We build roller feeds and indexing tables and sell them through dealers, who install and repair them far from our works. Each axis needs a servo motor with planetary gearbox, holding brake and absolute encoder. A dealer must be able to change the motor alone, with hand tools and from stock.

The unit hangs on a 250 mm square aluminium plate with a 60 mm pilot bore and four M6 screws on a 70 mm circle. Our coupling takes a 20 h7 shaft end, 36 mm long, whose tip stands 40 mm from the plate, with a 6 mm key and an M6 end thread. Stock motors have a plain 14 x 30 mm shaft, a 50 mm pilot and four 6.6 mm holes on a 95 mm circle. Our cables end in M17 plugs, one for power and one for feedback.

| Need | Target or limit |
|---|---|
| Volume | 3,000 a year |
| Ratio, top speed | 25:1, 240 rpm |
| Output torque | 63 Nm continuous up to 100 rpm, 176 Nm peak |
| Gear rating | 110 Nm at 100 rpm for 15,000 h |
| Shaft loads, together | 650 N across, 22 mm from the mounting face; 900 N inward |
| Backlash | 15 arcmin at most |
| Holding, power off | 80 Nm at least |
| Supply | 400 V three-phase |
| Length with shaft, without plugs | 360 mm at most |
| Body width | 95 mm at most |
| Height with plugs | 125 mm at most |
| Mass without plugs and cables | 7.5 kg at most |
| Surroundings | IP54, air up to 40 °C |
| Factory cost | €650 at most |

## Design

## What the output asks of the motor

With 94% gear efficiency, 63 Nm needs 63 / (25 x 0.94) = 2.7 Nm from the motor, and 176 Nm needs 7.5 Nm. At 240 rpm the rotor turns at 6,000 rpm. At 110 Nm, each of three planets on an 18 mm orbit loads its pin with 110 / (3 x 0.018) = 2,040 N.

## Main choices

| Question | Taken | Set aside |
|---|---|---|
| Motor position | In line, 320 mm long | Right angle: lays a 167 mm motor across a 95 mm width |
| Reduction | Two stages of 5:1 | One stage: a 12-tooth sun needs a 288-tooth ring, about module 0.2 here |
| Output planet bearings | 24 loose needles | Drawn cup HK 1010, rated 4.4 kN: about 800 h at 2,040 N |
| Motor joint | Clamp hub | Pinion on the motor shaft: no stock motor would fit |
| Sockets | Swivelling elbows | Upright sockets: 82 + 50 mm of plug exceeds 125 mm |

## One ring for both stages

Both stages use a sun of 24 teeth, planets of 36 and a ring of 96, so the ratio is (1 + 96/24)² = 25. They share one broached ring and one module, which serves the cost aim. The module is 0.6. Above about 0.67, the ring's tooth roots would cut into the M4 threads on the 70 mm circle.

At 110 Nm an output mesh carries 1,020 N over 15.8 mm. That is 1,020 / (15.8 x 0.6) = 108 MPa before tooth form and load factors, and an estimated 360 MPa at the root. Suns and planets are therefore case-hardened. The ring stays quenched and tempered, so no heat treatment distorts it after broaching.

At peak the ring passes the full 176 Nm, the motor's reaction included, to the output flange. Two 4 mm dowels on the 70 mm circle would alone take 2,510 N each: about 110 MPa on the aluminium, which yields at 276 MPa, but 200 MPa of shear in the pins. These must be hardened, which the ISO 2338 pins drawn aren't.

## Carrying the output shaft

Two 6005 bearings have their centres 14 mm apart. The front one carries 650 x 42 / 14 = 1,950 N. With the thrust its equivalent load is 0.56 x 1,950 + 1.34 x 900 = 2,300 N. Against an 11.2 kN rating that gives about 19,000 h at 100 rpm.

Shaft and planet cage are one piece, which holds both ends of the three output pins.

## A motor that a dealer can pull off

A slit hollow shaft in the gearbox grips the plain motor shaft under a clamp ring. Its M5 screw, tightened to 8.3 Nm, which calls for class 10.9 or higher, pulls about 8.3 kN. The opposite side of the ring pulls about as much, so the grip is 0.1 x 16,600 x 0.014 = 23 Nm, less what it takes to close the hub, against 7.5 Nm. A plugged 6 mm hole in the adapter gives access to the screw. A circlip keeps the slack ring under that hole.

## Motor, brake and encoder

The rotor is 41 mm across and 60 mm long. At 2.7 Nm its surface shear is 17 kPa, which suits a motor without a fan. Twelve teeth face eight poles, across a 0.5 mm running gap. Three rotor packs, each turned on by 5°, cancel each other's cogging. The winding gives 0.88 Nm/A, so 3.1 A covers continuous torque, and about 345 V at 6,000 rpm fits the supply.

The bought brake holds 4 Nm, or 4 x 25 = 100 Nm at the output. It sits on the rear shield, which takes its heat. A phenolic barrier separates it from the bought absolute encoder, whose specification must still say that it counts motor turns, 25 to one at the output.

At the rated point, copper, iron, brake and gears lose about 62 + 14 + 12 + 42 = 130 W. I estimate 110 °C at the housing and 135 °C in the winding. Hence FKM motor seals, high-temperature bearing grease and class 180 winding wire.

## Pieces and processes

| Pieces | Material | Process and its demand |
|---|---|---|
| Output shaft, input carrier | 42CrMo4 | Turned and milled; pockets open at the rim |
| Suns, planets | 16MnCr5 | Turned, hobbed, hardened; the hob needs free run-out |
| Planet pins | 100Cr6 | Turned, hardened, ground as raceways |
| Ring gear | 42CrMo4 | Turned, broached straight through, spigot and recess ground |
| Input shaft; clamp ring | 42CrMo4; C45 | Turned; slit after boring |
| Output flange, adapter, motor plate | 6061-T6 | Turned and drilled |
| Front and rear shields, encoder cover | A380 | Die-cast with draft; shield fits turned |
| Housing | 6063-T6 | Extruded to one section, then bored |
| Laminations | M270-35A, M400-50A | Stamped and bonded |
| End insulators | PPS-GF40 | Moulded; one shape for both ends |
| Stator board | FR4 | Etched; replaces hand-joined coil ends |
| Motor shaft; balancing plates | C45; brass | Turned, pressed into the rotor |
| Thrust washers and plate | Spring steel | Stamped; laser-cut |
| Bearing keeper; heat barrier | S235; phenolic | Laser-cut |
| Cover gasket | FKM | Knife-cut |

Steel for flange, adapter and plate would add about 262 cm³ x 5.15 g/cm³ = 1.3 kg and break the mass limit.

Bearings, brake, encoder, magnets, sockets, seals and fasteners are bought.

## Leads to two sockets

Phase and sensor leads pass a sleeved hole in the rear shield and join the brake and earth leads. Eight encoder leads run to the second socket. Crimped contacts clip into the inserts and unclip for service. The spare length is taped beside the encoder. Socket flanges sit on bare metal, which earths the cable screens.

## Building and servicing it

1. Wind the stator, solder its board, and shrink and pin it into the housing.
2. Build the rotor. Press the brake hub on while the shaft stands on an anvil, so no bearing takes the force.
3. Screw the front shield to the rotor's bearing keeper and insert both together, then fit rear shield, brake, barrier, encoder, sockets and cover.
4. Load planets and washers into their cages from the rim, then press in the pins.
5. Add output bearings, flange, ring, input stage and adapter.
6. Slide the motor in, tighten the clamp, then the four M6 bolts.

To change a motor, the dealer locks off the 400 V supply, waits until the drive has discharged, lets the motor cool and takes the load off the axis, which nothing holds once the motor's bolts are out. He pulls the access plug, unplugs the motor and removes those four bolts while he holds the motor up. The brake still locks the rotor to the housing, so he turns the whole motor by hand until the clamp screw stands under its hole. That takes half a turn at most and moves the output by 180 / 25 = 7.2°. The sockets, 25 mm beside the axis and 71.5 mm above it, swing on a radius of √(25² + 71.5²) = 76 mm, less than half the plate's width. He then slackens the screw and draws the motor off.

## Check against the brief

| Target | Verdict |
|---|---|
| 3,000 a year | Not shown: the processes suit series work, but cycle times must be worked out |
| 25:1, 240 rpm | Met: 25:1; 6,000 rpm at about 345 V |
| 63 Nm continuous | To be tested by a heat run |
| 176 Nm peak | To be tested |
| 110 Nm, 15,000 h | To be tested; shaft bearings 19,000 h, planet bearings estimated above 30,000 h |
| 650 N and 900 N | Met by calculation: 19,000 h against 15,000 h |
| 15 arcmin | About 12.6 nominal: (0.04 + 0.015) / 18 rad x 1.2; spread to be tested |
| Holding 80 Nm | Met: 100 Nm |
| 400 V | Met: about 345 V needed |
| Length, width, height | Met: 320 of 360, about 82 of 95 and 112.5 of 125 mm |
| 7.5 kg | Met: 6.2 kg plus 0.3 kg of brake |
| IP54, 40 °C | To be tested |
| Plate, coupling, stock motor, plugs | Met: made to the given sizes |
| Motor change with hand tools | Met only where 76 mm are free round the axis, still to be asked of the buyer: the whole motor, unbolted, is turned to bring the clamp screw under its hole |
| €650 | Not costed, which must be done before release; served by the shared ring and tooth counts, extruded housing and die-cast shields |

Weak spots that stay open:

- The housing is too hot to touch at full continuous load. Its warning label carries the hot-surface sign, whose print the model leaves out. I have yet to ask the buyer for a guard round it.
- The gears rely on the drive's torque limit, which must be set at 7.5 Nm at the motor and given in the instructions with every unit. Without it, the 9.6 A peak could give more than 8 Nm and overload them.
- Tooth flanks are finished after hardening only where the maker hones them, so noise and backlash will vary. The 15 arcmin leave about 0.01 mm of play for all spread, so honing must be specified.
- At peak the key presses on the shaft's keyway with 17,600 / (22 x 3.5) = 229 MPa, and on the coupling with 17,600 / (22 x 2.5) = 320 MPa. The buyer must confirm that it is of a steel that bears this.
- The bearings' own seals are the only ones at the output shaft. If they fail the IP54 test, the flange needs a lip seal.
- Where a machine leaves less than 76 mm round the axis, the motor can't be turned whole, and at most shaft angles the brake needs 24 V before the clamp screw can be brought under its hole. Such machines call for a brake with a hand release.

design.py (build123d, millimetres) builds the pieces and their assembly, and ends with product, the parts list, where each made piece names the folder of its shop programs. Its other words: bodies: what moves as one, the first standing still; joins: how the copies of a body hold; joints: a tree, each at 0 in the pose drawn; couples: gears, screws, belts and cables; order: each copy with the way it comes from, and how far; show: about six seconds of the product at work; stands: false if it is held, hung or bolted down; mounted: what a wall, door or bench holds; planet: wheels on a carrier; in_place: wound, tied or threaded where it sits; carries: the load of its use; yearly: how many are made in a year; spec: the ratings, loads, sizes and flows of such a product; drives: what moves each axis; tools: tool points with their payload; harnesses: wires and cables with their ends, holds and runs, cut to length; tolerances: datums, sizes and fits that matter, by piece. Part 1 of 3:

FILE: design.py
"""Servo motor, 82 frame, with holding brake, encoder and a two-stage 25:1 planetary gearbox, 80 frame."""

import functools
import math

from build123d import *


# Each piece is built about its own z axis, which points from the output shaft toward the encoder.
# A turned outline is a list of corners: (diameter, z) or (diameter, z, chamfer).

# ---- Fits and standard parts
LEAD = 0.5  # lead-in chamfer
EDGE = 0.3  # broken edge
SLIP = 0.04  # clearance of a spigot, off the shaft
PRESS = 0.03  # interference between two made pieces
SEAT = 0.01  # k5 bearing seat, over the nominal size
HOUSED = 0.02  # N7 bearing seat, under the nominal size
CORE_PRESS = 0.07  # the rotor's seat: over the scatter of the punched bores, and over what the brass plates grow when hot
CLEAR = {2.5: 2.7, 3: 3.4, 4: 4.5, 5: 5.5, 6: 6.6}  # ISO 273
PITCH = {2.5: 0.45, 3: 0.5, 4: 0.7, 5: 0.8, 6: 1, 17: 1}
CAP_HEAD = {2.5: (4.5, 2), 3: (5.5, 2.5), 4: (7, 3), 5: (8.5, 4), 6: (10, 5)}  # ISO 4762: head, key
COUNTERBORE = 7.5  # for M4
COUNTERSINK = 6.72  # ISO 10642 M3
GEAR_BEARING = (25, 47, 12)  # 6005: bore, outside, width
FRONT_BEARING = (17, 40, 12)  # 6203
REAR_BEARING = (12, 32, 10)  # 6201
OUTPUT_CLIP = (23.9, 30.5, 1.2)  # DIN 471 25: groove, free edge, thickness
MOTOR_CLIP = (16.2, 21.5, 1)  # DIN 471 17
BRAKE_CLIP = (9.6, 13.5, 1)  # DIN 471 10
BORE_CLIP = (49.5, 42, 1.75)  # DIN 472 47
CLIP_PLAY = 0.1
LOCK_WASHER = {3: (3.2, 6, 0.4), 4: (4.3, 8, 0.5)}  # DIN 6798 A
LUG_T = 0.8  # ring lug
CORD, GLAND_W, GLAND_DEPTH = 1.5, 2, 1.15  # O-rings and their grooves

# ---- Gearing: two stages of 1 + 96 / 24 = 5
MODULE, PRESSURE_ANGLE, BACKLASH = 0.6, 20, 0.02  # off each gear: about 13 arcmin at the output
SUN_TEETH, PLANET_TEETH, PLANETS = 24, 36, 3
RING_TEETH = SUN_TEETH + 2 * PLANET_TEETH
STAGE = 1 + RING_TEETH / SUN_TEETH
ORBIT = MODULE * (SUN_TEETH + PLANET_TEETH) / 2
SUN_D, PLANET_D, RING_BORE = MODULE * (SUN_TEETH + 2), MODULE * (PLANET_TEETH + 2), MODULE * (RING_TEETH - 2)
OUTPUT_FACE, INPUT_FACE, END_PLAY = 16, 10.5, 0.1
OUTPUT_NEEDLES = (10, 13, 15.8)  # a full complement, which runs in the planet's own bore
INPUT_NEEDLES = (10, 14, 10)  # HK 1010: the drawn cup is the needles' outer raceway
NEEDLE_D, NEEDLE_PLAY, NEEDLES, FULL_COMPLEMENT = 1.5, 0.015, 14, 24
PIN_D, OUTPUT_PLANET_BORE, INPUT_PLANET_BORE = OUTPUT_NEEDLES[0], OUTPUT_NEEDLES[1], INPUT_NEEDLES[1] - HOUSED
PIN_PRESS, PIN_CHAMFER, PIN_FLOOR, PIN_VENT_D = 0.03, 0.6, 1, 5  # a pin is pressed home on the floor of its hole, and driven out through the vent
WASHER = (10.2, 16, 0.5)  # bore, outside, thickness
# Each carrier is a cage in one piece: a disc and a cheek, joined by three posts, hold both ends of the pins.
CARRIER_D, CHEEK_BORE, STAGE_GAP = 55, 19, 1
OUTPUT_DISC, OUTPUT_CHEEK, INPUT_DISC, INPUT_CHEEK = 6.5, 4, 6, 3
POCKET_W, POCKET_R, POCKET_FLOOR = 28, 4.2, 4.5  # a planet's pocket, whose milled height sets its end play
SPLINE_BORE, SPLINE_D = 13.6, 15.3  # the output sun's tips are ground to fit
BUSH = (6, 10, 10)  # ISO 2795
SUN_PILOT_L, SUN_SHANK_D, SUN_SHANK_L = 7, 12, 8
THRUST_PLATE = (44, 63.5, 0.8)

# ---- Gearbox
GEAR_D, FLANGE_L, RING_L, ADAPTER_L, PLATE_T = 80, 22, 52, 34, 5
PILOT_D, PILOT_H, FACE_PCD, MOUNT_THREAD, MOUNT_DEPTH = 60, 3, 70, 6, 10  # B14 output face of the 80 frame
SHAFT_D, SHAFT_OUT, COLLAR_OUT, END_THREAD, END_DEPTH = 20, 40, 4, 6, 16
OUTPUT_KEY = (6, 28, 3.5)  # DIN 6885 A: width, length, depth in the shaft
KEY_TURN = 15
FLANGE_SINK, FLANGE_WEB, SHOULDER_D = 5, 2, 42
FLANGE_SPIGOT_D, FLANGE_SPIGOT_L = 62, 4.5
RING_SPIGOT_D, ADAPTER_RECESS, ADAPTER_WALL = 64, 3, 1.5
RING_THREAD_DEPTH, ADAPTER_SINK = 10, 17
GEAR_DOWEL, DOWEL_TURN = (4, 12), 22.5
RING_DOWEL_HOLE, DOWEL_POSITION = GEAR_DOWEL[0] + 0.02, 0.02  # the dowels are pressed into flange and adapter, and slip into the ring gear
ADAPTER_R, PLATE_CORNER_D = 8, 109
ADAPTER_BORE, PLATE_SPIGOT_L, BOLT_DEPTH = 48, 2, 14
ACCESS_D, ACCESS_HEAD, CLAMP_OFFSET = 6, (8, 1), 12.5
CLAMP_D, CLAMP_L, CLAMP_BORE, CLAMP_SEAT, CLAMP_SINK_D, SLIT = 36, 12, 17, 7, 9, 1.5
CLAMP_FLAT, CLAMP_FLAT_TURN = 16, 188  # balances counterbore, slit and screw
INPUT_NOSE_D, ABUT_D = 18, 30

# ---- Motor
SQUARE, SHIELD_T, SHIELD_R, HOUSING_L = 82, 8, 6, 103
CROWN, LAND, RECESS_R, LAND_R = 1.4, 27, 6.5, 1.5
MOTOR_PILOT_D, MOTOR_PILOT_H, MOTOR_PCD, MOTOR_SHAFT_D, MOTOR_SHAFT_L = 50, 2.5, 95, 14, 30  # flange of the 82 frame
PORT_AT = (12, 9)  # leak-test port: across, along the housing
TIE_AT, TIE_DEPTH, TIE_SINK = (36, 20), 10, 4.4  # shield screws
SHIELD_DOWEL, FRONT_DOWEL_AT, REAR_DOWEL_AT = (3, 8), (20, -36), (-20, -36)
SHIELD_DOWEL_HOLE = SHIELD_DOWEL[0] + 0.1  # the spigot centres a shield, and the dowel only clocks it
FRONT_SPIGOT_D, SPIGOT_L, SPIGOT_BORE = 73, 5, 67
DRAFT, CORE_DRAFT, STOCK = 1, 3, 0.5  # die castings
SEAL = (17, 30, 5)  # narrow lip seal
FRONT_WEB, FRONT_HUB_D, KEEPER_PCD, KEEPER_BOSS_D, BOSS_D, RIB_T = 4, 47, 50, 7, 8, 3
PILOT_CORE = (35, 45, 3)  # ring cored out of the pilot: inside, outside, floor
KEEPER, KEEPER_DEPTH, KEEPER_NIP = (34, 60, 3), 7.5, 0.25
REAR_FLANGE_T, REAR_L, BODY_W, BODY_R, PAD_W, PAD_TOP = 5, 36, 64, 11.5, 53, SQUARE / 2
ROOM_W, BAY_W, BAY_TOP, ROOM_DRAFT = 57, 38, 37, 1.5
REAR_HUB_D, REAR_HUB_L, BRAKE_FLOOR, BRAKE_BOSS_H, WAVE_GAP, REAR_SHOULDER_D = 40, 11, 3, 2.5, 1.5, 26
LEAD_HOLE_D, LEAD_HOLE_R, LEAD_TURN = 5.5, 30.5, 116
LEAD_SLEEVE = (4.5, 5.4, 7)
SPINE_W, SPINE_FROM = 13, 35  # rib under the sockets, for their inner screws
EARTH_Y, EARTH_Z, EARTH_SEAT_W, EARTH_DEPTH = 32.5, 30.5, 8, 8
WINDOW_D, WINDOW_DEPTH, SOCKET_THREAD_DEPTH, COVER_THREAD_DEPTH = 16, 5, 7, 7.5
COVER_L, COVER_T, COVER_D, COVER_R, COVER_WALL, COVER_SCREW_AT = 19.2, 3.5, 59, 6, 2.5, 26
GASKET_T, GASKET_GAP = 1, 0.8  # free and squeezed
SOCKET_FLANGE, SOCKET_SCREW_AT = (25, 3, 2.5), 9.9  # the 25 square flange of M17 sockets: width, thickness, corner
ELBOW_Y, ELBOW_Z, ELBOW_D, ELBOW_RISE, ELBOW_REACH, SWIVEL = 13.5, 18, 23, 19, 16, 20
ELBOW_COLLAR, LID_SCREW_D, LID_SLOT, LID_R = (20, 6), 2.6, (1.2, 4), 9
ELBOW_NECK, NECK_GROOVE_D, LOCK_SCREW_Z = (16, 11.2), 15, 8.5  # the swivel
ELBOW_BORE, INSERT_D, INSERT_AT, COUPLING = 12, 13, 10, (17, 10)  # M17 x 1
PLUG_D, NUT_L, PLUG_NECK_L, PLUG_L = 21, 16, 6, 50
POWER_CABLE_D, FEEDBACK_CABLE_D = 9.5, 7
LABEL_T, LABEL_H, RATING_L, WARNING_L, GEAR_LABEL = 0.15, 23, 51, 30, (32, 18)

# ---- Stator and rotor: 12 teeth, 8 poles, 4 x 48 turns a phase, 0.88 Nm/A and 2.2 ohm when hot, 345 V at 6000 rpm
STATOR_D, STATOR_BORE, STACK_L, SLOTS, POLES = 74, 42, 60, 12, 8
STATOR_SHEET_T, ROTOR_SHEET_T = 0.35, 0.5  # the stator's flux alternates at up to 400 Hz; the rotor's is steady
STATOR_COUNT, ROTOR_COUNT = round(STACK_L / STATOR_SHEET_T), round(STACK_L / ROTOR_SHEET_T)
STATOR_L = STATOR_COUNT * STATOR_SHEET_T
SHRINK = 0.16  # the stack drops into the housing at 180 C; half of this is left when both are at 115 C
STATOR_PIN, STATOR_PIN_AT, NOTCH_PLAY = (3, 6), 34.9, 0.1
POCKET_SHEETS, PACK_TURN = 9, 120  # the sheets before and behind the middle ones are stacked turned, which closes the pin's notch at both ends
TOOTH_W, SHOE_AT, YOKE_AT, SLOT_MOUTH, SLOT_R, LINER_T = 6, 22.5, 32.5, 2.9, 0.5, 0.25
NEEDLE_LANE = 2.2  # stays free between two coils for the winding needle, and then takes the wedge
INSULATOR_T = 3  # with the liners, which stand out as far: the creepage from the end turns to the stack
INSULATOR_D, INSULATOR_BORE, RIM_H, RIM_T, LIP_T, LIP_W, LIP_H = 71, 42.4, 8.5, 1.5, 1.1, 7.5, 6.5
COIL_TAILS_AT, WIRE_D = (30.7, 27.4), 0.7  # start and finish, on the tooth's middle
BOARD_T, STATOR_BOARD_BORE, TAIL_HOLE_D, SENSOR_HOLE_D = 1.6, 44, 0.9, 3
SENSOR_D, SENSOR_L, SENSOR_TAB, SENSOR_R, SENSOR_TURN = 2.7, 6, (2.4, NEEDLE_LANE - 2 * LINER_T, 10), 30, 75  # its hole is 5.6 from the nearest copper
CORE_AF, CORE_BORE, CORE_HOLE_D, CORE_HOLE_R = 33.6, 20, 3, 13.5
MAGNET_W, MAGNET_T, WRAP_T = 13, 3.5, 0.2
ROTOR_PACKS = 3  # each is turned on by a third of the cogging period, so that their cogging cancels
PACK_L, PACK_SHEETS, SKEW = STACK_L / ROTOR_PACKS, ROTOR_COUNT // ROTOR_PACKS, 360 / math.lcm(SLOTS, POLES) / ROTOR_PACKS
BALANCE_D, BALANCE_T, MOTOR_COLLAR_D = 40, 3, 23

# ---- Brake and encoder
BRAKE_D, BRAKE_L, BRAKE_PCD, BRAKE_BORE, BRAKE_PIN, BRAKE_THREAD_DEPTH = 54, 24, 46, 22, (3, 3), 7
BRAKE_MAGNET_L, BRAKE_STROKE, ARMATURE_T, FRICTION_DISC = 14.8, 0.2, 2.8, (40, 3)
BRAKE_SEAT_D, BRAKE_SHOULDER_D, BRAKE_KEY = 10, 11.6, (3, 10, 1.8)
BRAKE_HUB_AF, BRAKE_HUB_D, BRAKE_HUB_L, BRAKE_HUB_AT = 15, 20, 12, 10
BARRIER_T, BARRIER_BORE = 2, 13
ENCODER_D, ENCODER_L, TETHER_T, TETHER_W = 37.5, 23.5, 0.3, 7
STUB_D, STUB_IN, ENCODER_SHAFT_D, ENCODER_SCREW_SEAT = 8, 8, 12, 10.5  # the encoder's blind hollow shaft, 8 H7
ENCODER_SOCKET, ENCODER_SOCKET_AT, ENCODER_SOCKET_TURN = (10.4, 5.4, 4.5), (14, 18), 30  # width, height, depth; its mouth's radius and height

# ---- Stations along the axis, from the output face
AXIS_Z = SQUARE / 2
X_ADAPTER = FLANGE_L + RING_L
X_PLATE = X_ADAPTER + ADAPTER_L
X_MOTOR = X_PLATE + PLATE_T
X_INNER_BEARING = GEAR_BEARING[2] + FLANGE_WEB
X_ABUT = X_INNER_BEARING + GEAR_BEARING[2]
X_OUTPUT_DISC = X_ABUT + STAGE_GAP
X_OUTPUT_MESH = X_OUTPUT_DISC + OUTPUT_DISC + WASHER[2]
X_OUTPUT_CHEEK = X_OUTPUT_MESH + OUTPUT_FACE + WASHER[2]
X_INPUT_DISC = X_OUTPUT_CHEEK + OUTPUT_CHEEK + STAGE_GAP
X_INPUT_MESH = X_INPUT_DISC + INPUT_DISC + WASHER[2]
X_INPUT_CHEEK = X_INPUT_MESH + INPUT_FACE + WASHER[2]
X_INPUT_BEARING = X_ADAPTER + ADAPTER_RECESS + ADAPTER_WALL
X_CLAMP = X_INPUT_BEARING + GEAR_BEARING[2] + LEAD
X_ACCESS = X_CLAMP + CLAMP_L / 2
X_KEY = -(SHAFT_OUT + COLLAR_OUT) / 2
X_BUSH = X_OUTPUT_MESH - END_PLAY - BUSH[2]
X_HOUSING = X_MOTOR + SHIELD_T
X_KEEPER = X_HOUSING + FRONT_BEARING[2]
X_STACK = X_MOTOR + 33.5
X_STATOR_BOARD = X_STACK + STATOR_L + RIM_H
X_SENSOR = X_STATOR_BOARD + BOARD_T + LEAD - SENSOR_L
X_REAR = X_HOUSING + HOUSING_L
X_REAR_BEARING = X_REAR - REAR_HUB_L
X_BRAKE = X_REAR + BRAKE_FLOOR
X_BRAKE_HUB = X_BRAKE + BRAKE_HUB_AT
X_BARRIER = X_BRAKE + BRAKE_L
X_ENCODER = X_BARRIER + BARRIER_T
X_ELBOW = X_REAR + ELBOW_Z
X_COVER = X_REAR + REAR_L + GASKET_GAP
Z_PAD = AXIS_Z + PAD_TOP
Z_PLUG = Z_PAD + ELBOW_RISE

ON_BASE = (Align.CENTER, Align.CENTER, Align.MIN)


def polar(r, angle):
    return (r * math.cos(math.radians(angle)), r * math.sin(math.radians(angle)))


def circle_of(d, count, first=0):
    return [polar(d / 2, first + 360 * k / count) for k in range(count)]


def corners_of(x, y):
    return [(x, y), (-x, y), (-x, -y), (x, -y)]


def lean(height, angle=CORE_DRAFT):
    """What draft takes off a diameter over that height."""
    return 2 * height * math.tan(math.radians(angle))


# ---- Hole patterns
MOUNT_HOLES = circle_of(FACE_PCD, 4, 45)
FLANGE_HOLES = circle_of(FACE_PCD, 4)
ADAPTER_HOLES = circle_of(FACE_PCD, 4, 45)
FLANGE_DOWELS = circle_of(FACE_PCD, 2, DOWEL_TURN)
ADAPTER_DOWELS = circle_of(FACE_PCD, 2, -DOWEL_TURN)
PIN_HOLES = circle_of(2 * ORBIT, PLANETS)
BOLT_HOLES = circle_of(MOTOR_PCD, 4, 45)
TIE_HOLES = corners_of(*TIE_AT)
KEEPER_HOLES = circle_of(KEEPER_PCD, 3, 90)
BRAKE_HOLES = circle_of(BRAKE_PCD, 3, 90)
BRAKE_PIN_AT = polar(BRAKE_PCD / 2, 270)
ENCODER_HOLES = circle_of(BRAKE_PCD, 3, 30)
COVER_HOLES = corners_of(COVER_SCREW_AT, COVER_SCREW_AT)
SOCKET_HOLES = [(-ELBOW_Y, 0), (ELBOW_Y, 0)]
SOCKET_FLANGE_HOLES = corners_of(SOCKET_SCREW_AT, SOCKET_SCREW_AT)
SOCKET_SCREWS = [(u + x, v + y) for u, v in SOCKET_HOLES for x, y in SOCKET_FLANGE_HOLES]
LEAD_HOLE = polar(LEAD_HOLE_R, LEAD_TURN)


# ---- Sketches and features that several pieces share
def chamfered(outline):
    """A turned outline as plain (diameter, z) points, with its chamfers worked in."""
    points = []
    for k, (d, z, *size) in enumerate(outline):
        if not size:
            points.append((d, z))
            continue
        for other in (outline[k - 1], outline[(k + 1) % len(outline)]):
            share = size[0] / math.hypot((other[0] - d) / 2, other[1] - z)
            points.append((d + (other[0] - d) * share, z + (other[1] - z) * share))
    return points


def half_section(outline):
    with BuildSketch(Plane.XZ) as section:
        with BuildLine():
            Polyline([(d / 2, z) for d, z in chamfered(outline)], close=True)
        make_face()
    return section.sketch


def cast_section(outline):
    """As half_section, but a corner's third number is a radius."""
    with BuildSketch(Plane.XZ) as section:
        with BuildLine():
            Polyline([(d / 2, z) for d, z, *_ in outline], close=True)
        make_face()
        for d, z, radius in (corner for corner in outline if len(corner) > 2):
            fillet(section.vertices().sort_by_distance((d / 2, z))[0], radius)
    return section.sketch


def band(d0, d1, z, width):
    """The section of a ring or a groove."""
    return half_section([(d0, z), (d1, z), (d1, z + width), (d0, z + width)])


def face_up(z, spots):
    return [Pos(x, y, z) for x, y in spots]


def face_down(z, spots):
    return [Pos(x, y, z) * Rot(180, 0, 0) for x, y in spots]


def drill_depth(size, depth):
    return depth + 3 * PITCH[size]


def tapped(size, depth):
    """A blind thread from z = 0 down, with its core hole."""
    core, deep = size - PITCH[size], drill_depth(size, depth)
    with BuildPart() as hole:
        revolve(half_section([(0, 0), (size, 0), (size, -depth), (core, -depth), (core, -deep), (0, -deep - 0.18 * core)]), Axis.Z)
    return hole.part


def pilot_drill(d):
    return round(d - 0.2, 1)


def reamed(d, depth):
    """A blind dowel hole from z = 0 down, with its lead-in and pilot hole."""
    pilot = pilot_drill(d)
    with BuildPart() as hole:
        revolve(half_section([(0, 0), (d + 2 * EDGE, 0), (d, -EDGE), (d, -depth), (pilot, -depth), (pilot, -depth - 1), (0, -depth - 1 - 0.18 * pilot)]), Axis.Z)
    return hole.part


def flanks(teeth, radii, thinner, first=0):
    """For each involute tooth, the points of its rising and its falling flank at these radii."""
    alpha = math.radians(PRESSURE_ANGLE)
    base = MODULE * teeth / 2 * math.cos(alpha)

    def half(r):
        roll = math.acos(min(base / r, 1))
        return math.degrees((math.pi / 2 - thinner / MODULE) / teeth + math.tan(alpha) - alpha - math.tan(roll) + roll)

    middles = [first + 360 * k / teeth for k in range(teeth)]
    return [([polar(r, a - half(r)) for r in radii], [polar(r, a + half(r)) for r in reversed(radii)]) for a in middles]


@functools.cache
def tooth_gaps(teeth):
    """What the hob takes from a blank."""
    pitch = MODULE * teeth / 2
    root, base = pitch - 1.25 * MODULE, pitch * math.cos(math.radians(PRESSURE_ANGLE))
    (_, falling), (rising, _) = flanks(teeth, (root, base, pitch, pitch + 1.1 * MODULE), BACKLASH)[:2]
    with BuildSketch() as gap:
        with BuildLine():
            ThreePointArc(falling[:3])
            Polyline(falling[2], falling[3], rising[0], rising[1])
            ThreePointArc(rising[1:])
            Line(rising[3], falling[0])
        make_face()
    with BuildSketch() as gaps:
        with PolarLocations(0, teeth):
            add(gap.sketch)
    return gaps.sketch


def broach_outline(teeth, minor, major, wider, first=0):
    radii = (minor / 2 - 0.02, MODULE * teeth / 2, major / 2)
    return [point for tooth in flanks(teeth, radii, -wider, first) for flank in tooth for point in flank]


@functools.cache
def motor_outline(inset=0):
    """Four crowned faces, with a recess along each corner for the flange bolts."""
    middle, edge, land = SQUARE / 2 - inset, SQUARE / 2 - CROWN - inset, LAND - inset
    with BuildSketch() as outline:
        with BuildLine():
            for angle in range(0, 360, 90):
                a, b, c, d, e = (Vector(p).rotate(Axis.Z, angle) for p in ((edge, -land), (middle, 0), (edge, land), (land, land), (land, edge)))
                ThreePointArc(a, b, c)
                Polyline(c, d, e)
        make_face()
        fillet(outline.vertices().sort_by_distance((0, 0, 0))[:4], RECESS_R + inset)
        fillet(outline.vertices().sort_by_distance((0, 0, 0))[-8:], LAND_R - inset)
    return outline.sketch


def padded_square(width, radius, pad_width, pad_top, pad_radius, boss_d=0):
    """A rounded square with a pad on top: the section of the rear shield, outside or inside."""
    with BuildSketch() as outline:
        RectangleRounded(width, width, radius)
        with Locations((0, pad_top / 2)):
            RectangleRounded(pad_width, pad_top, pad_radius)
        if boss_d:
            with PolarLocations(COVER_SCREW_AT * math.sqrt(2) + boss_d, 4, 45):
                SlotCenterToCenter(2 * boss_d, boss_d, mode=Mode.SUBTRACT)
    return outline.sketch


def body_outline(z, stock=0):
    less = lean(z - REAR_FLANGE_T, DRAFT)
    return Pos(0, 0, z) * padded_square(BODY_W - less, BODY_R - less / 2, PAD_W - less, PAD_TOP + stock - less / 2, 1.5 - less / 2)


def room_outline(z):
    more = lean(z - REAR_FLANGE_T, ROOM_DRAFT)
    return Pos(0, 0, z) * padded_square(ROOM_W + more, 7 + more / 2, BAY_W + more, BAY_TOP + more / 2, 3 + more / 2, BOSS_D - more)


def cover_outline(z):
    less = lean(REAR_L - REAR_FLANGE_T, DRAFT) + lean(z)
    return Pos(0, 0, z) * padded_square(BODY_W - less, BODY_R - less / 2, PAD_W - less, PAD_TOP - lean(z) / 2, 1.5 - lean(z) / 2)


def slot_corners(inset=0):
    """The winding slot between the tooth on x and the next, without its mouth."""
    half = 180 / SLOTS
    side = [(SHOE_AT + inset, (SHOE_AT + inset) * math.tan(math.radians(half))), (SHOE_AT + inset, TOOTH_W / 2 + inset), (YOKE_AT - inset, TOOTH_W / 2 + inset), (YOKE_AT - inset, (YOKE_AT - inset) * math.tan(math.radians(half)))]
    return side + [tuple(Vector(u, -v).rotate(Axis.Z, 2 * half)) for u, v in (side[2], side[1])]


def slot_outline(inset=0):
    """That slot with its mouth, which runs on into the bore."""
    with BuildSketch() as slot:
        Polygon(*slot_corners(inset), align=None)
        fillet(slot.vertices(), SLOT_R - inset)
        with PolarLocations(SHOE_AT, 1, 180 / SLOTS):
            Rectangle(6, SLOT_MOUTH - 2 * inset)
    return slot.sketch


@functools.cache
def slots_outline():
    with BuildSketch() as slots:
        with PolarLocations(0, SLOTS):
            add(slot_outline())
    return slots.sketch


def lane_edge(u, lane=NEEDLE_LANE):
    """How far from the middle of the tooth on x a lane down the slot's middle begins, at x = u."""
    half = math.pi / SLOTS
    return u * math.tan(half) - lane / 2 / math.cos(half)


def make_ring(bore, outside, thickness):
    with BuildPart() as ring:
        with BuildSketch():
            Circle(outside / 2)
            Circle(bore / 2, mode=Mode.SUBTRACT)
        extrude(amount=thickness)
    return ring.part


# ---- Gearbox pieces
FLANGE_END = FLANGE_L + FLANGE_SPIGOT_L
GEAR_SEAT = GEAR_BEARING[1] - HOUSED
OUTPUT_FLANGE = [
    (GEAR_SEAT, -PILOT_H, LEAD), (PILOT_D - 0.02, -PILOT_H, LEAD), (PILOT_D - 0.02, 0), (GEAR_D, 0, 0.8), (GEAR_D, FLANGE_L, EDGE),
    (FLANGE_SPIGOT_D - SLIP, FLANGE_L), (FLANGE_SPIGOT_D - SLIP, FLANGE_END, LEAD), (GEAR_SEAT, FLANGE_END, LEAD),
    (GEAR_SEAT, X_INNER_BEARING), (SHOULDER_D, X_INNER_BEARING), (SHOULDER_D, GEAR_BEARING[2]), (GEAR_SEAT, GEAR_BEARING[2])]
FLANGE_GLAND = (FLANGE_SPIGOT_D - 2 * GLAND_DEPTH, FLANGE_SPIGOT_D, FLANGE_L + 1, GLAND_W)


def make_output_flange():
    with BuildPart() as flange:
        revolve(half_section(OUTPUT_FLANGE), Axis.Z)
        revolve(band(*FLANGE_GLAND), Axis.Z, mode=Mode.SUBTRACT)
        with Locations(face_down(0, MOUNT_HOLES)):
            add(tapped(MOUNT_THREAD, MOUNT_DEPTH), mode=Mode.SUBTRACT)
        with Locations(face_down(0, FLANGE_HOLES)):
            CounterBoreHole(CLEAR[4] / 2, COUNTERBORE / 2, FLANGE_SINK)
        with Locations(face_up(FLANGE_L, FLANGE_DOWELS)):
            add(reamed(GEAR_DOWEL[0], GEAR_DOWEL[1] / 2), mode=Mode.SUBTRACT)
    return flange.part


RING_END = RING_L + ADAPTER_RECESS - THRUST_PLATE[2] - 2 * END_PLAY  # the adapter seats on the ring's face alone
RING_GEAR = [
    (FLANGE_SPIGOT_D, 0, LEAD), (GEAR_D, 0, EDGE), (GEAR_D, RING_L, EDGE), (RING_SPIGOT_D - SLIP, RING_L), (RING_SPIGOT_D - SLIP, RING_END, LEAD),
    (RING_BORE, RING_END), (RING_BORE, FLANGE_SPIGOT_L + LEAD), (FLANGE_SPIGOT_D, FLANGE_SPIGOT_L + LEAD)]
RING_BROACH = broach_outline(RING_TEETH, RING_BORE, MODULE * (RING_TEETH + 2.5), BACKLASH, 180 / RING_TEETH)


def make_ring_gear():
    with BuildPart() as ring:
        revolve(half_section(RING_GEAR), Axis.Z)
        with Locations(face_down(0, FLANGE_HOLES) + face_up(RING_L, ADAPTER_HOLES)):
            add(tapped(4, RING_THREAD_DEPTH), mode=Mode.SUBTRACT)
        with Locations(face_down(0, FLANGE_DOWELS) + face_up(RING_L, ADAPTER_DOWELS)):
            add(reamed(RING_DOWEL_HOLE, GEAR_DOWEL[1] / 2 + LEAD), mode=Mode.SUBTRACT)
        with BuildSketch():
            Polygon(*RING_BROACH, align=None)
        extrude(amount=RING_END, mode=Mode.SUBTRACT)
    return ring.part


def planet_pockets(z, face):
    """Three pockets, milled in from a carrier's rim behind its disc, which ends at z."""
    height = face + 2 * WASHER[2]
    with BuildPart() as pocket:
        with BuildSketch(Plane.YZ.offset(POCKET_FLOOR)):
            with Locations((0, z + height / 2)):
                RectangleRounded(POCKET_W, height, POCKET_R)
        extrude(amount=CARRIER_D / 2)
    with BuildPart() as pockets:
        with PolarLocations(0, PLANETS):
            add(pocket.part)
    return pockets.part


PIN_HOLE_D, PIN_DRILL_D = PIN_D - PIN_PRESS, PIN_D - 0.2


def pin_hole(length):
    """From z = 0 down: reamed in line through cheek and disc, with a floor and a vent."""
    with BuildPart() as hole:
        revolve(half_section([
            (0, 0), (PIN_HOLE_D + 2 * EDGE, 0), (PIN_HOLE_D, -EDGE), (PIN_HOLE_D, LEAD - length), (PIN_DRILL_D, LEAD - length), (PIN_DRILL_D, -length),
            (PIN_VENT_D, -length), (PIN_VENT_D, -length - PIN_FLOOR), (0, -length - PIN_FLOOR)]), Axis.Z)
    return hole.part


DISC_BACK, OUTPUT_END = X_OUTPUT_DISC + OUTPUT_DISC, X_OUTPUT_CHEEK + OUTPUT_CHEEK
OUTPUT_PIN_L = OUTPUT_END - X_OUTPUT_DISC - PIN_FLOOR
OUTPUT_SHAFT = [
    (0, -SHAFT_OUT), (SHAFT_D - 0.01, -SHAFT_OUT, 1), (SHAFT_D - 0.01, -COLLAR_OUT), (GEAR_BEARING[0] + SEAT, -COLLAR_OUT, LEAD), (GEAR_BEARING[0] + SEAT, X_ABUT),
    (ABUT_D, X_ABUT), (ABUT_D, X_OUTPUT_DISC), (CARRIER_D, X_OUTPUT_DISC, LEAD), (CARRIER_D, OUTPUT_END, LEAD),
    (CHEEK_BORE, OUTPUT_END, LEAD), (CHEEK_BORE, DISC_BACK), (BUSH[1], DISC_BACK, EDGE), (BUSH[1], X_BUSH), (BUSH[1] - 0.2, X_BUSH), (BUSH[1] - 0.2, X_BUSH - LEAD), (0, X_BUSH - LEAD)]
BEARING_SPACER = (25.1, 35, FLANGE_WEB)  # DIN 988 S, between the inner rings
SHIM = (25.1, 31, 0.5)
OUTPUT_GROOVE = (OUTPUT_CLIP[0], GEAR_BEARING[0] + 1, -SHIM[2] - OUTPUT_CLIP[2], OUTPUT_CLIP[2] + CLIP_PLAY)


def keyway(key, shaft_d, z):
    """A closed keyway in the side that faces x."""
    width, length, depth = key
    with BuildPart() as pocket:
        with BuildSketch(Plane.YZ.offset(shaft_d / 2 - depth)):
            with Locations((0, z)):
                SlotOverall(length, width, rotation=90)
        extrude(amount=width)
    return pocket.part


def make_output_shaft():
    with BuildPart() as shaft:
        revolve(half_section(OUTPUT_SHAFT), Axis.Z)
        revolve(band(*OUTPUT_GROOVE), Axis.Z, mode=Mode.SUBTRACT)
        add(keyway(OUTPUT_KEY, SHAFT_D, X_KEY), mode=Mode.SUBTRACT)
        with Locations(face_down(-SHAFT_OUT, [(0, 0)])):
            add(tapped(END_THREAD, END_DEPTH), mode=Mode.SUBTRACT)
            CounterSinkHole(END_THREAD / 2, 4.8, 4, 60)  # DIN 332 D centre
        add(planet_pockets(DISC_BACK, OUTPUT_FACE), mode=Mode.SUBTRACT)
        with Locations(face_up(OUTPUT_END, PIN_HOLES)):
            add(pin_hole(OUTPUT_PIN_L), mode=Mode.SUBTRACT)
    return shaft.part


def pin_outline(d, length, lead):
    return [(0, 0), (d, 0, lead), (d, length, lead), (0, length)]


def make_pin(d, length, lead=0.4):
    with BuildPart() as pin:
        revolve(half_section(pin_outline(d, length, lead)), Axis.Z)
    return pin.part


def planet_blank(face, bore):
    width = face - 2 * END_PLAY
    return [(bore, 0, EDGE), (PLANET_D, 0), (PLANET_D, width), (bore, width, EDGE)]


def make_gear(blank, teeth, width):
    with BuildPart() as gear:
        revolve(half_section(blank), Axis.Z)
        extrude(tooth_gaps(teeth), amount=width, dir=(0, 0, 1), mode=Mode.SUBTRACT)
    return gear.part


def make_output_planet():
    return make_gear(planet_blank(OUTPUT_FACE, OUTPUT_PLANET_BORE), PLANET_TEETH, OUTPUT_FACE)


def make_input_planet():
    return make_gear(planet_blank(INPUT_FACE, INPUT_PLANET_BORE), PLANET_TEETH, INPUT_FACE)


# The output sun's teeth run on into the input carrier as its spline.
OUTPUT_SUN_L = X_INPUT_DISC + INPUT_DISC - X_OUTPUT_MESH
SPLINE_FROM = OUTPUT_SUN_L - INPUT_DISC
OUTPUT_SUN = [
    (0, -SUN_PILOT_L), (BUSH[0] - 0.06, -SUN_PILOT_L, LEAD), (BUSH[0] - 0.06, 0), (SUN_D, 0, EDGE), (SUN_D, SPLINE_FROM),
    (SPLINE_D, SPLINE_FROM), (SPLINE_D, OUTPUT_SUN_L, EDGE), (0, OUTPUT_SUN_L)]
INPUT_SUN_L = X_ADAPTER - X_INPUT_MESH
INPUT_SUN = [(0, 0), (SUN_D, 0, EDGE), (SUN_D, INPUT_SUN_L), (SUN_SHANK_D + PRESS, INPUT_SUN_L), (SUN_SHANK_D + PRESS, INPUT_SUN_L + SUN_SHANK_L, LEAD), (0, INPUT_SUN_L + SUN_SHANK_L)]


def make_output_sun():
    return make_gear(OUTPUT_SUN, SUN_TEETH, OUTPUT_SUN_L)


def make_input_sun():
    return make_gear(INPUT_SUN, SUN_TEETH, INPUT_SUN_L)


INPUT_CARRIER_L = X_INPUT_CHEEK + INPUT_CHEEK - X_INPUT_DISC
INPUT_PIN_L = INPUT_CARRIER_L - PIN_FLOOR
INPUT_CARRIER = [(SPLINE_BORE, 0), (CARRIER_D, 0, LEAD), (CARRIER_D, INPUT_CARRIER_L, LEAD), (CHEEK_BORE, INPUT_CARRIER_L, LEAD), (CHEEK_BORE, INPUT_DISC), (SPLINE_BORE, INPUT_DISC)]
SPLINE_BROACH = broach_outline(SUN_TEETH, SPLINE_BORE, SPLINE_D - PRESS, -BACKLASH - SEAT)


def make_input_carrier():
    with BuildPart() as carrier:
        revolve(half_section(INPUT_CARRIER), Axis.Z)
        add(planet_pockets(INPUT_DISC, INPUT_FACE), mode=Mode.SUBTRACT)
        with Locations(face_up(INPUT_CARRIER_L, PIN_HOLES)):
            add(pin_hole(INPUT_PIN_L), mode=Mode.SUBTRACT)
        with BuildSketch():
            Polygon(*SPLINE_BROACH, align=None)
        extrude(amount=INPUT_DISC, mode=Mode.SUBTRACT)
    return carrier.part


def make_thrust_washer():
    return make_ring(*WASHER)


def make_thrust_plate():
    return make_ring(*THRUST_PLATE)


INPUT_SEAT, INPUT_NECK = X_INPUT_BEARING - X_ADAPTER, X_CLAMP - X_ADAPTER
INPUT_END = INPUT_NECK + CLAMP_L + 2.5
INPUT_SHAFT = [
    (SUN_SHANK_D, 0, LEAD), (INPUT_NOSE_D, 0, EDGE), (INPUT_NOSE_D, ADAPTER_RECESS), (ABUT_D, ADAPTER_RECESS, EDGE), (ABUT_D, INPUT_SEAT, EDGE),
    (GEAR_BEARING[0] + SEAT, INPUT_SEAT), (GEAR_BEARING[0] + SEAT, INPUT_NECK, LEAD), (CLAMP_BORE - 0.02, INPUT_NECK), (CLAMP_BORE - 0.02, INPUT_END, EDGE),
    (MOTOR_SHAFT_D, INPUT_END, LEAD), (MOTOR_SHAFT_D, SUN_SHANK_L), (SUN_SHANK_D, SUN_SHANK_L)]
CLAMP_GROOVE = (MOTOR_CLIP[0], CLAMP_BORE + 1, INPUT_NECK + CLAMP_L, MOTOR_CLIP[2] + CLIP_PLAY)  # its circlip keeps the slack clamp under the access hole


def make_input_shaft():
    with BuildPart() as shaft:
        revolve(half_section(INPUT_SHAFT), Axis.Z)
        revolve(band(*CLAMP_GROOVE), Axis.Z, mode=Mode.SUBTRACT)
        with Locations((0, 0, INPUT_NECK + LEAD)):
            Box(ABUT_D, SLIT, INPUT_END - INPUT_NECK, align=ON_BASE, mode=Mode.SUBTRACT)
    return shaft.part


CLAMP_RING = [(CLAMP_BORE, 0, LEAD), (CLAMP_D, 0, EDGE), (CLAMP_D, CLAMP_L, EDGE), (CLAMP_BORE, CLAMP_L, LEAD)]


def make_clamp_ring():
    """The screw's head lies in a counterbore, whose two cheeks carry its pull on round the hub."""
    with BuildPart() as ring:
        revolve(half_section(CLAMP_RING), Axis.Z)
        with BuildSketch():
            Rectangle(CLAMP_D, SLIT, align=(Align.MIN, Align.CENTER))
            with PolarLocations(CLAMP_FLAT + CLAMP_D / 2, 1, CLAMP_FLAT_TURN):
                Rectangle(CLAMP_D, CLAMP_D)
        extrude(amount=CLAMP_L, mode=Mode.SUBTRACT)
        for d, start, way in ((CLAMP_SINK_D, CLAMP_SEAT, -1), (CLEAR[5], 0, -1), (5, 0, 1)):
            with BuildSketch(Plane.XZ.offset(-start)):
                with Locations((CLAMP_OFFSET, CLAMP_L / 2)):
                    Circle(d / 2)
            extrude(amount=way * CLAMP_D / 2, mode=Mode.SUBTRACT)
    return ring.part


ADAPTER_STEP = INPUT_SEAT + GEAR_BEARING[2] + 5
ADAPTER_INSIDE = [
    (0, 0), (RING_SPIGOT_D + 2 * LEAD, 0), (RING_SPIGOT_D, LEAD), (RING_SPIGOT_D, ADAPTER_RECESS), (SHOULDER_D, ADAPTER_RECESS), (SHOULDER_D, INPUT_SEAT),
    (GEAR_SEAT, INPUT_SEAT), (GEAR_SEAT, ADAPTER_STEP), (ADAPTER_BORE, ADAPTER_STEP + 1), (ADAPTER_BORE, ADAPTER_L - LEAD), (ADAPTER_BORE + 2 * LEAD, ADAPTER_L), (0, ADAPTER_L)]
ADAPTER_GROOVE = (BORE_CLIP[0], GEAR_BEARING[1] - 1, INPUT_SEAT + GEAR_BEARING[2] - CLIP_PLAY, BORE_CLIP[2] + CLIP_PLAY)


def adapter_outline():
    with BuildSketch() as outline:
        RectangleRounded(SQUARE, SQUARE, ADAPTER_R)
    return outline.sketch


def make_adapter():
    with BuildPart() as adapter:
        extrude(adapter_outline(), amount=ADAPTER_L)
        revolve(half_section(ADAPTER_INSIDE), Axis.Z, mode=Mode.SUBTRACT)
        revolve(band(*ADAPTER_GROOVE), Axis.Z, mode=Mode.SUBTRACT)
        with Locations(face_up(ADAPTER_L, ADAPTER_HOLES)):
            CounterBoreHole(CLEAR[4] / 2, COUNTERBORE / 2, ADAPTER_SINK)
        with Locations(face_up(ADAPTER_L, BOLT_HOLES)):
            add(tapped(6, BOLT_DEPTH), mode=Mode.SUBTRACT)
        with Locations(face_down(0, ADAPTER_DOWELS)):
            add(reamed(GEAR_DOWEL[0], GEAR_DOWEL[1] / 2), mode=Mode.SUBTRACT)
        with BuildSketch(Plane.XZ):
            with Locations((CLAMP_OFFSET, X_ACCESS - X_ADAPTER)):
                Circle(ACCESS_D / 2)
        extrude(amount=-SQUARE, mode=Mode.SUBTRACT)
    return adapter.part


# The recess takes the motor's pilot loosely: the clamped shaft sets the alignment.
MOTOR_PLATE = [
    (SHOULDER_D, -PLATE_SPIGOT_L, EDGE), (ADAPTER_BORE - SLIP, -PLATE_SPIGOT_L, LEAD), (ADAPTER_BORE - SLIP, 0), (PLATE_CORNER_D, 0, EDGE), (PLATE_CORNER_D, PLATE_T, EDGE),
    (MOTOR_PILOT_D + 0.1, PLATE_T, LEAD), (MOTOR_PILOT_D + 0.1, PLATE_T - MOTOR_PILOT_H - EDGE), (SHOULDER_D, PLATE_T - MOTOR_PILOT_H - EDGE)]


def make_motor_plate():
    with BuildPart() as plate:
        revolve(half_section(MOTOR_PLATE), Axis.Z)
        Box(SQUARE, SQUARE, 4 * PLATE_T, mode=Mode.INTERSECT)
        with Locations(face_up(PLATE_T, BOLT_HOLES)):
            Hole(CLEAR[6] / 2)
    return plate.part


# ---- Motor housing pieces
SWING = 120  # a facing cut clears the corners at this diameter
FRONT_END = X_KEEPER - X_MOTOR - KEEPER_NIP  # the keeper bears on the bearing, not on the hub
FRONT_TURNED = [
    (SEAL[1], -MOTOR_PILOT_H, LEAD), (MOTOR_PILOT_D, -MOTOR_PILOT_H, LEAD), (MOTOR_PILOT_D, 0), (SWING, 0), (SWING, SHIELD_T), (FRONT_SPIGOT_D - SLIP, SHIELD_T),
    (FRONT_SPIGOT_D - SLIP, SHIELD_T + SPIGOT_L, LEAD), (62, SHIELD_T + SPIGOT_L), (62, FRONT_END), (FRONT_BEARING[1], FRONT_END, LEAD), (FRONT_BEARING[1], SHIELD_T),
    (KEEPER[0], SHIELD_T), (KEEPER[0], SEAL[2] + 1.5), (SEAL[1] - 3, SEAL[2] + 1.5), (SEAL[1] - 3, SEAL[2]), (SEAL[1], SEAL[2])]
FRONT_GLAND = (FRONT_SPIGOT_D - 2 * GLAND_DEPTH, FRONT_SPIGOT_D, SHIELD_T + 1.5, GLAND_W)


def cast_front_shield():
    """The die casting, parted at the flange's front face."""
    nose, rim, top = -MOTOR_PILOT_H - STOCK, SHIELD_T + SPIGOT_L + STOCK, FRONT_END + STOCK
    pilot, spigot, room = MOTOR_PILOT_D + 2 * STOCK, FRONT_SPIGOT_D + 2 * STOCK, SPIGOT_BORE + 1
    seal, bore, relief, seat = (d - 2 * STOCK for d in (SEAL[1], SEAL[1] - 3, KEEPER[0], FRONT_BEARING[1]))
    lip, shoulder = SEAL[2] + 1.5 + STOCK, SHIELD_T + STOCK
    with BuildPart() as casting:
        with BuildSketch(Plane.XY.offset(-STOCK)):
            RectangleRounded(SQUARE, SQUARE, SHIELD_R)
        extrude(amount=SHIELD_T + 2 * STOCK, taper=1.5)
        revolve(cast_section([
            (0, nose), (pilot, nose), (pilot + lean(3), 0), (spigot + lean(6), SHIELD_T), (spigot, rim), (FRONT_HUB_D + 1, rim), (FRONT_HUB_D + 1, top), (0, top)]), Axis.Z)
        revolve(cast_section([
            (FRONT_HUB_D, top), (FRONT_HUB_D + lean(top - FRONT_WEB, 2), FRONT_WEB, 1.5), (room - lean(rim - FRONT_WEB), FRONT_WEB, 1.5), (room, rim), (room, top)]), Axis.Z, mode=Mode.SUBTRACT)
        with Locations(face_up(FRONT_WEB, KEEPER_HOLES)):
            Cone((KEEPER_BOSS_D + lean(top - FRONT_WEB, 2)) / 2, KEEPER_BOSS_D / 2, top - FRONT_WEB, align=ON_BASE)
        with BuildSketch(Plane.XY.offset(FRONT_WEB - 1)):
            with PolarLocations((FRONT_HUB_D + SPIGOT_BORE) / 4, 6):
                Rectangle(13, RIB_T)
        extrude(amount=7, taper=CORE_DRAFT)
        revolve(cast_section([
            (0, nose), (seal, nose), (seal - lean(7), SEAL[2] - STOCK), (bore, SEAL[2] - STOCK), (bore - lean(2.5), lip), (relief - lean(1.5), lip), (relief, shoulder),
            (seat - lean(top - shoulder), shoulder, 0.8), (seat, top), (0, top)]), Axis.Z, mode=Mode.SUBTRACT)
        inner, outer, floor = PILOT_CORE
        revolve(cast_section([(inner, nose), (outer, nose), (outer - lean(floor - nose, 5), floor, 1.5), (inner + lean(floor - nose, 5), floor, 1.5)]), Axis.Z, mode=Mode.SUBTRACT)
        with Locations(face_up(-STOCK, BOLT_HOLES)):
            Cone((CLEAR[6] - lean(SHIELD_T)) / 2 - 0.2, CLEAR[6] / 2 - 0.2, SHIELD_T + 2 * STOCK, align=ON_BASE, mode=Mode.SUBTRACT)
    return casting.part


def make_front_shield():
    with BuildPart() as shield:
        add(cast_front_shield())
        revolve(half_section(FRONT_TURNED), Axis.Z, mode=Mode.INTERSECT)
        revolve(band(*FRONT_GLAND), Axis.Z, mode=Mode.SUBTRACT)
        with Locations(face_down(0, BOLT_HOLES)):
            Hole(CLEAR[6] / 2)
        with Locations(face_down(0, TIE_HOLES)):
            CounterBoreHole(CLEAR[4] / 2, COUNTERBORE / 2, TIE_SINK)
        with Locations(face_up(SHIELD_T, [FRONT_DOWEL_AT])):
            add(reamed(SHIELD_DOWEL_HOLE, 3), mode=Mode.SUBTRACT)
        with Locations(face_up(FRONT_END, KEEPER_HOLES)):
            add(tapped(3, KEEPER_DEPTH), mode=Mode.SUBTRACT)
    return shield.part


STACK_STOP = X_STACK - X_HOUSING
HOUSING_INSIDE = [
    (0, 0), (FRONT_SPIGOT_D + 2 * LEAD, 0), (FRONT_SPIGOT_D, 1), (FRONT_SPIGOT_D, STACK_STOP), (STATOR_D, STACK_STOP),
    (STATOR_D, HOUSING_L - 1), (STATOR_D + 2 * LEAD, HOUSING_L), (0, HOUSING_L)]
DOWEL_IN = SHIELD_DOWEL[1] - 2.5


def make_housing():
    with BuildPart() as housing:
        extrude(motor_outline(), amount=HOUSING_L, dir=(0, 0, 1))
        revolve(half_section(HOUSING_INSIDE), Axis.Z, mode=Mode.SUBTRACT)
        with Locations(face_down(0, TIE_HOLES) + face_up(HOUSING_L, TIE_HOLES)):
            add(tapped(4, TIE_DEPTH), mode=Mode.SUBTRACT)
        with Locations(face_down(0, [FRONT_DOWEL_AT]) + face_up(HOUSING_L, [REAR_DOWEL_AT])):
            add(reamed(SHIELD_DOWEL[0], DOWEL_IN), mode=Mode.SUBTRACT)
        with BuildSketch(Plane.XZ):
            with Locations(PORT_AT):
                Circle(4 / 2)
        extrude(amount=-SQUARE, mode=Mode.SUBTRACT)
        with Locations(Plane.XZ.offset(SQUARE / 2)):
            with Locations((0, STACK_STOP + STATOR_L / 2)):
                CounterSinkHole(STATOR_PIN[0] / 2, STATOR_PIN[0] / 2 + EDGE, STATOR_PIN[1], 90)
    return housing.part


WAVE_SEAT = REAR_BEARING[2] - REAR_HUB_L + WAVE_GAP
REAR_TURNED = [
    (REAR_BEARING[1] + 0.01, -REAR_HUB_L, LEAD), (50, -REAR_HUB_L), (50, -SPIGOT_L), (STATOR_D - SLIP, -SPIGOT_L, LEAD), (STATOR_D - SLIP, 0), (SWING, 0),
    (SWING, REAR_L), (REAR_SHOULDER_D, REAR_L), (REAR_SHOULDER_D, WAVE_SEAT), (REAR_BEARING[1] + 0.01, WAVE_SEAT)]
REAR_GLAND = (STATOR_D - 2 * GLAND_DEPTH, STATOR_D, -1.5 - GLAND_W, GLAND_W)
TOP_OF_PAD = Plane((0, PAD_TOP, ELBOW_Z), x_dir=(1, 0, 0), z_dir=(0, 1, 0))

def cast_rear_shield():
    """The die casting, parted at the flange's front face: a cup that opens rearward, for brake and wiring."""
    rim, nose, top = -SPIGOT_L - STOCK, -REAR_HUB_L - STOCK, REAR_L + STOCK
    seat, bore, recess = (d - 2 * STOCK for d in (REAR_BEARING[1], REAR_SHOULDER_D, BRAKE_D))
    with BuildPart() as casting:
        loft([Pos(0, 0, -STOCK) * motor_outline(), Pos(0, 0, REAR_FLANGE_T) * motor_outline(0.2)], ruled=True)
        loft([body_outline(-STOCK, 2 * STOCK), body_outline(top, 2 * STOCK)], ruled=True)
        loft([room_outline(REAR_FLANGE_T), room_outline(top)], ruled=True, mode=Mode.SUBTRACT)
        with BuildSketch(Plane.XY.offset(REAR_FLANGE_T)):
            with Locations((0, (SPINE_FROM + PAD_TOP) / 2)):
                RectangleRounded(SPINE_W, PAD_TOP - SPINE_FROM, 1.5)
            with Locations((0, EARTH_Y)):
                Circle(EARTH_SEAT_W / 2 + LEAD)
        extrude(amount=EARTH_Z + STOCK - REAR_FLANGE_T, taper=ROOM_DRAFT)
        revolve(half_section([(SPIGOT_BORE, 0), (SPIGOT_BORE + lean(-rim), rim), (STATOR_D + 2 * STOCK, rim), (STATOR_D + 2 * STOCK + lean(-rim), 0)]), Axis.Z)
        revolve(half_section([(0, nose), (REAR_HUB_D - lean(-nose), nose), (REAR_HUB_D, 0), (0, 0)]), Axis.Z)
        revolve(half_section([
            (0, nose), (seat, nose), (seat - lean(WAVE_SEAT - nose), WAVE_SEAT - STOCK), (bore - lean(5), WAVE_SEAT - STOCK), (bore, BRAKE_FLOOR + STOCK),
            (recess - lean(5), BRAKE_FLOOR + STOCK), (recess, REAR_FLANGE_T), (0, REAR_FLANGE_T)]), Axis.Z, mode=Mode.SUBTRACT)
        trough = casting.faces().sort_by_distance(((REAR_HUB_D + SPIGOT_BORE) / 4, 0, -STOCK))[0]
        fillet(trough.edges(), 1)
        with BuildSketch():
            with PolarLocations(BRAKE_PCD / 2 - 1, len(BRAKE_HOLES), 90):
                SlotCenterToCenter(2, KEEPER_BOSS_D)
        extrude(amount=-BRAKE_BOSS_H, taper=2 * CORE_DRAFT)
    return casting.part


def make_rear_shield():
    with BuildPart() as shield:
        add(cast_rear_shield())
        revolve(half_section(REAR_TURNED), Axis.Z, mode=Mode.INTERSECT)
        revolve(band(*REAR_GLAND), Axis.Z, mode=Mode.SUBTRACT)
        revolve(band(0, BRAKE_D, BRAKE_FLOOR, REAR_FLANGE_T), Axis.Z, mode=Mode.SUBTRACT)  # centres the brake
        # The sockets' pad and the earth's seat are milled, and stay bare of paint.
        with Locations((0, PAD_TOP, 0)):
            Box(BODY_W, 3, REAR_L, align=(Align.CENTER, Align.MIN, Align.MIN), mode=Mode.SUBTRACT)
        with Locations((0, EARTH_Y, EARTH_Z)):
            Box(SPINE_W, EARTH_SEAT_W, 2 * STOCK, align=ON_BASE, mode=Mode.SUBTRACT)
            add(tapped(4, EARTH_DEPTH), mode=Mode.SUBTRACT)
        with Locations(TOP_OF_PAD):
            with Locations(SOCKET_HOLES):
                CounterSinkHole(WINDOW_D / 2, WINDOW_D / 2 + EDGE, WINDOW_DEPTH, 90)
            with Locations(SOCKET_SCREWS):
                add(tapped(2.5, SOCKET_THREAD_DEPTH), mode=Mode.SUBTRACT)
        with Locations(face_up(REAR_L, COVER_HOLES)):
            add(tapped(3, COVER_THREAD_DEPTH), mode=Mode.SUBTRACT)
        for d, spots in ((CLEAR[4], TIE_HOLES), (3, BRAKE_HOLES), (BRAKE_PIN[0], [BRAKE_PIN_AT]), (LEAD_HOLE_D, [LEAD_HOLE])):
            with Locations(face_down(0, spots)):
                Hole(d / 2, REAR_FLANGE_T + 1)
        with Locations(face_down(0, [REAR_DOWEL_AT])):
            CounterSinkHole(SHIELD_DOWEL_HOLE / 2, SHIELD_DOWEL_HOLE / 2 + EDGE, REAR_FLANGE_T, 90)
    return shield.part


def cast_encoder_cover():
    inside = COVER_D - 2 * COVER_WALL
    with BuildPart() as cover:
        loft([cover_outline(0), cover_outline(COVER_T)], ruled=True)
        Cone(COVER_D / 2, (COVER_D - lean(COVER_L, 2)) / 2, COVER_L, align=ON_BASE)
        fillet(cover.edges().sort_by(Axis.Z)[-1], COVER_R)
        fillet(cover.edges().filter_by(GeomType.CIRCLE).sort_by_distance((0, -COVER_D / 2, COVER_T))[0], 1)
        with BuildPart(mode=Mode.SUBTRACT) as room:
            Cone(inside / 2, (inside - lean(COVER_L - COVER_WALL, 2.5)) / 2, COVER_L - COVER_WALL, align=ON_BASE)
            fillet(room.edges().sort_by(Axis.Z)[-1], COVER_R - COVER_WALL)
    return cover.part


def make_encoder_cover():
    with BuildPart() as cover:
        add(cast_encoder_cover())
        with Locations(face_up(COVER_T, COVER_HOLES)):
            Hole(CLEAR[3] / 2)
    return cover.part


def make_cover_gasket():
    with BuildPart() as gasket:
        with BuildSketch():
            add(cover_outline(0))
            Circle(ROOM_W / 2, mode=Mode.SUBTRACT)
            with Locations((0, BAY_TOP / 2)):
                RectangleRounded(BAY_W, BAY_TOP, 3, mode=Mode.SUBTRACT)
            with Locations(COVER_HOLES):
                Circle(CLEAR[3] / 2, mode=Mode.SUBTRACT)
        extrude(amount=GASKET_T)
    return gasket.part


def make_bearing_keeper():
    with BuildPart() as keeper:
        add(make_ring(*KEEPER))
        with Locations(face_up(KEEPER[2], KEEPER_HOLES)):
            CounterSinkHole(CLEAR[3] / 2, COUNTERSINK / 2, counter_sink_angle=90)
    return keeper.part


# ---- Stator
NOTCH_SIDE, NOTCH_FLOOR, NOTCH_MOUTH = (STATOR_PIN[0] + NOTCH_PLAY) / 2, STATOR_PIN_AT - NOTCH_PLAY, STATOR_D / 2 + LEAD
PIN_NOTCH = [(NOTCH_SIDE, -NOTCH_FLOOR), (-NOTCH_SIDE, -NOTCH_FLOOR), (-NOTCH_SIDE, -NOTCH_MOUTH), (NOTCH_SIDE, -NOTCH_MOUTH)]


def make_stator_lamination():
    with BuildPart() as sheet:
        with BuildSketch():
            Circle((STATOR_D + SHRINK) / 2)
            Circle(STATOR_BORE / 2, mode=Mode.SUBTRACT)
            add(slots_outline(), mode=Mode.SUBTRACT)
            Polygon(*PIN_NOTCH, align=None, mode=Mode.SUBTRACT)
        extrude(amount=STATOR_SHEET_T)
    return sheet.part


def make_end_insulator():
    rim = INSULATOR_D - 2 * RIM_T
    with BuildPart() as insulator:
        revolve(half_section([
            (INSULATOR_BORE, 0), (INSULATOR_D, 0), (INSULATOR_D - lean(RIM_H, DRAFT), RIM_H), (rim + lean(RIM_H, DRAFT), RIM_H), (rim, INSULATOR_T), (INSULATOR_BORE, INSULATOR_T)]), Axis.Z)
        extrude(slots_outline(), amount=INSULATOR_T, mode=Mode.SUBTRACT)
        with BuildSketch(Plane.XY.offset(INSULATOR_T)):
            with PolarLocations((SHOE_AT + INSULATOR_BORE / 2) / 2, SLOTS):
                Rectangle(LIP_T, LIP_W)
        extrude(amount=LIP_H - INSULATOR_T, taper=DRAFT)
    return insulator.part


WINDOW_L = STATOR_L + 2 * INSULATOR_T
COIL_FROM, COIL_TO = SHOE_AT + 2 * LINER_T, YOKE_AT - LINER_T


def make_slot_liner():
    """Its lips line the slot's mouth too."""
    with BuildPart() as liner:
        with BuildSketch():
            add(slot_outline())
            add(slot_outline(LINER_T), mode=Mode.SUBTRACT)
            Circle(INSULATOR_BORE / 2, mode=Mode.SUBTRACT)
        extrude(amount=WINDOW_L)
    return liner.part


def make_slot_wedge():
    """Folded like a top hat about x: the crown parts the slot's two phases, and the brims lap the liner under both coils."""
    brim, under, hollow = TOOTH_W / 2 + SLOT_R, COIL_FROM - LINER_T, NEEDLE_LANE - 2 * LINER_T
    side = [
        (COIL_TO, lane_edge(COIL_TO)), (COIL_FROM, lane_edge(COIL_FROM)), (COIL_FROM, brim), (under, brim),
        (under, lane_edge(under, hollow)), (COIL_TO - EDGE, lane_edge(COIL_TO - EDGE, hollow))]
    side = [Vector(p).rotate(Axis.Z, -180 / SLOTS) for p in side]
    with BuildPart() as wedge:
        with BuildSketch():
            Polygon(*[(p.X, -p.Y) for p in side], *[(p.X, p.Y) for p in reversed(side)], align=None)
        extrude(amount=WINDOW_L, dir=(0, 0, 1))
    return wedge.part


def make_coil():
    """The turns round the tooth on x, as one body, with both tails; z = 0 is the middle of the stack."""
    width = TOOTH_W + 2 * LINER_T
    with BuildPart() as coil:
        for u in (COIL_FROM, COIL_TO - 0.1):
            build = lane_edge(u) - width / 2
            with BuildSketch(Plane.YZ.offset(u)):
                RectangleRounded(width + 2 * build, WINDOW_L + 2 * build, build)
        loft(ruled=True)
        Box(STATOR_D, width, WINDOW_L, mode=Mode.SUBTRACT)
        with Locations([(u, 0, WINDOW_L / 2) for u in COIL_TAILS_AT]):
            Cylinder(WIRE_D / 2, RIM_H - INSULATOR_T + BOARD_T + WIRE_D, align=ON_BASE)
    return coil.part


def make_stator_board():
    with BuildPart() as board:
        add(make_ring(STATOR_BOARD_BORE, INSULATOR_D, BOARD_T))
        for u in COIL_TAILS_AT:
            with PolarLocations(u, SLOTS):
                Hole(TAIL_HOLE_D / 2)
        with Locations(polar(SENSOR_R, SENSOR_TURN)):
            Hole(SENSOR_HOLE_D / 2)
    return board.part


# ---- Rotor
CORE_FROM, CORE_TO = X_STACK - X_MOTOR - BALANCE_T, X_STACK - X_MOTOR + STACK_L + BALANCE_T + 1
REAR_JOURNAL, BRAKE_FROM, STUB_FROM = X_REAR_BEARING - X_MOTOR, X_BRAKE_HUB - X_MOTOR, X_BARRIER + LEAD - X_MOTOR
JOURNAL_END = REAR_JOURNAL + REAR_BEARING[2] + LEAD
MOTOR_SHAFT_END = X_ENCODER - X_MOTOR + STUB_IN
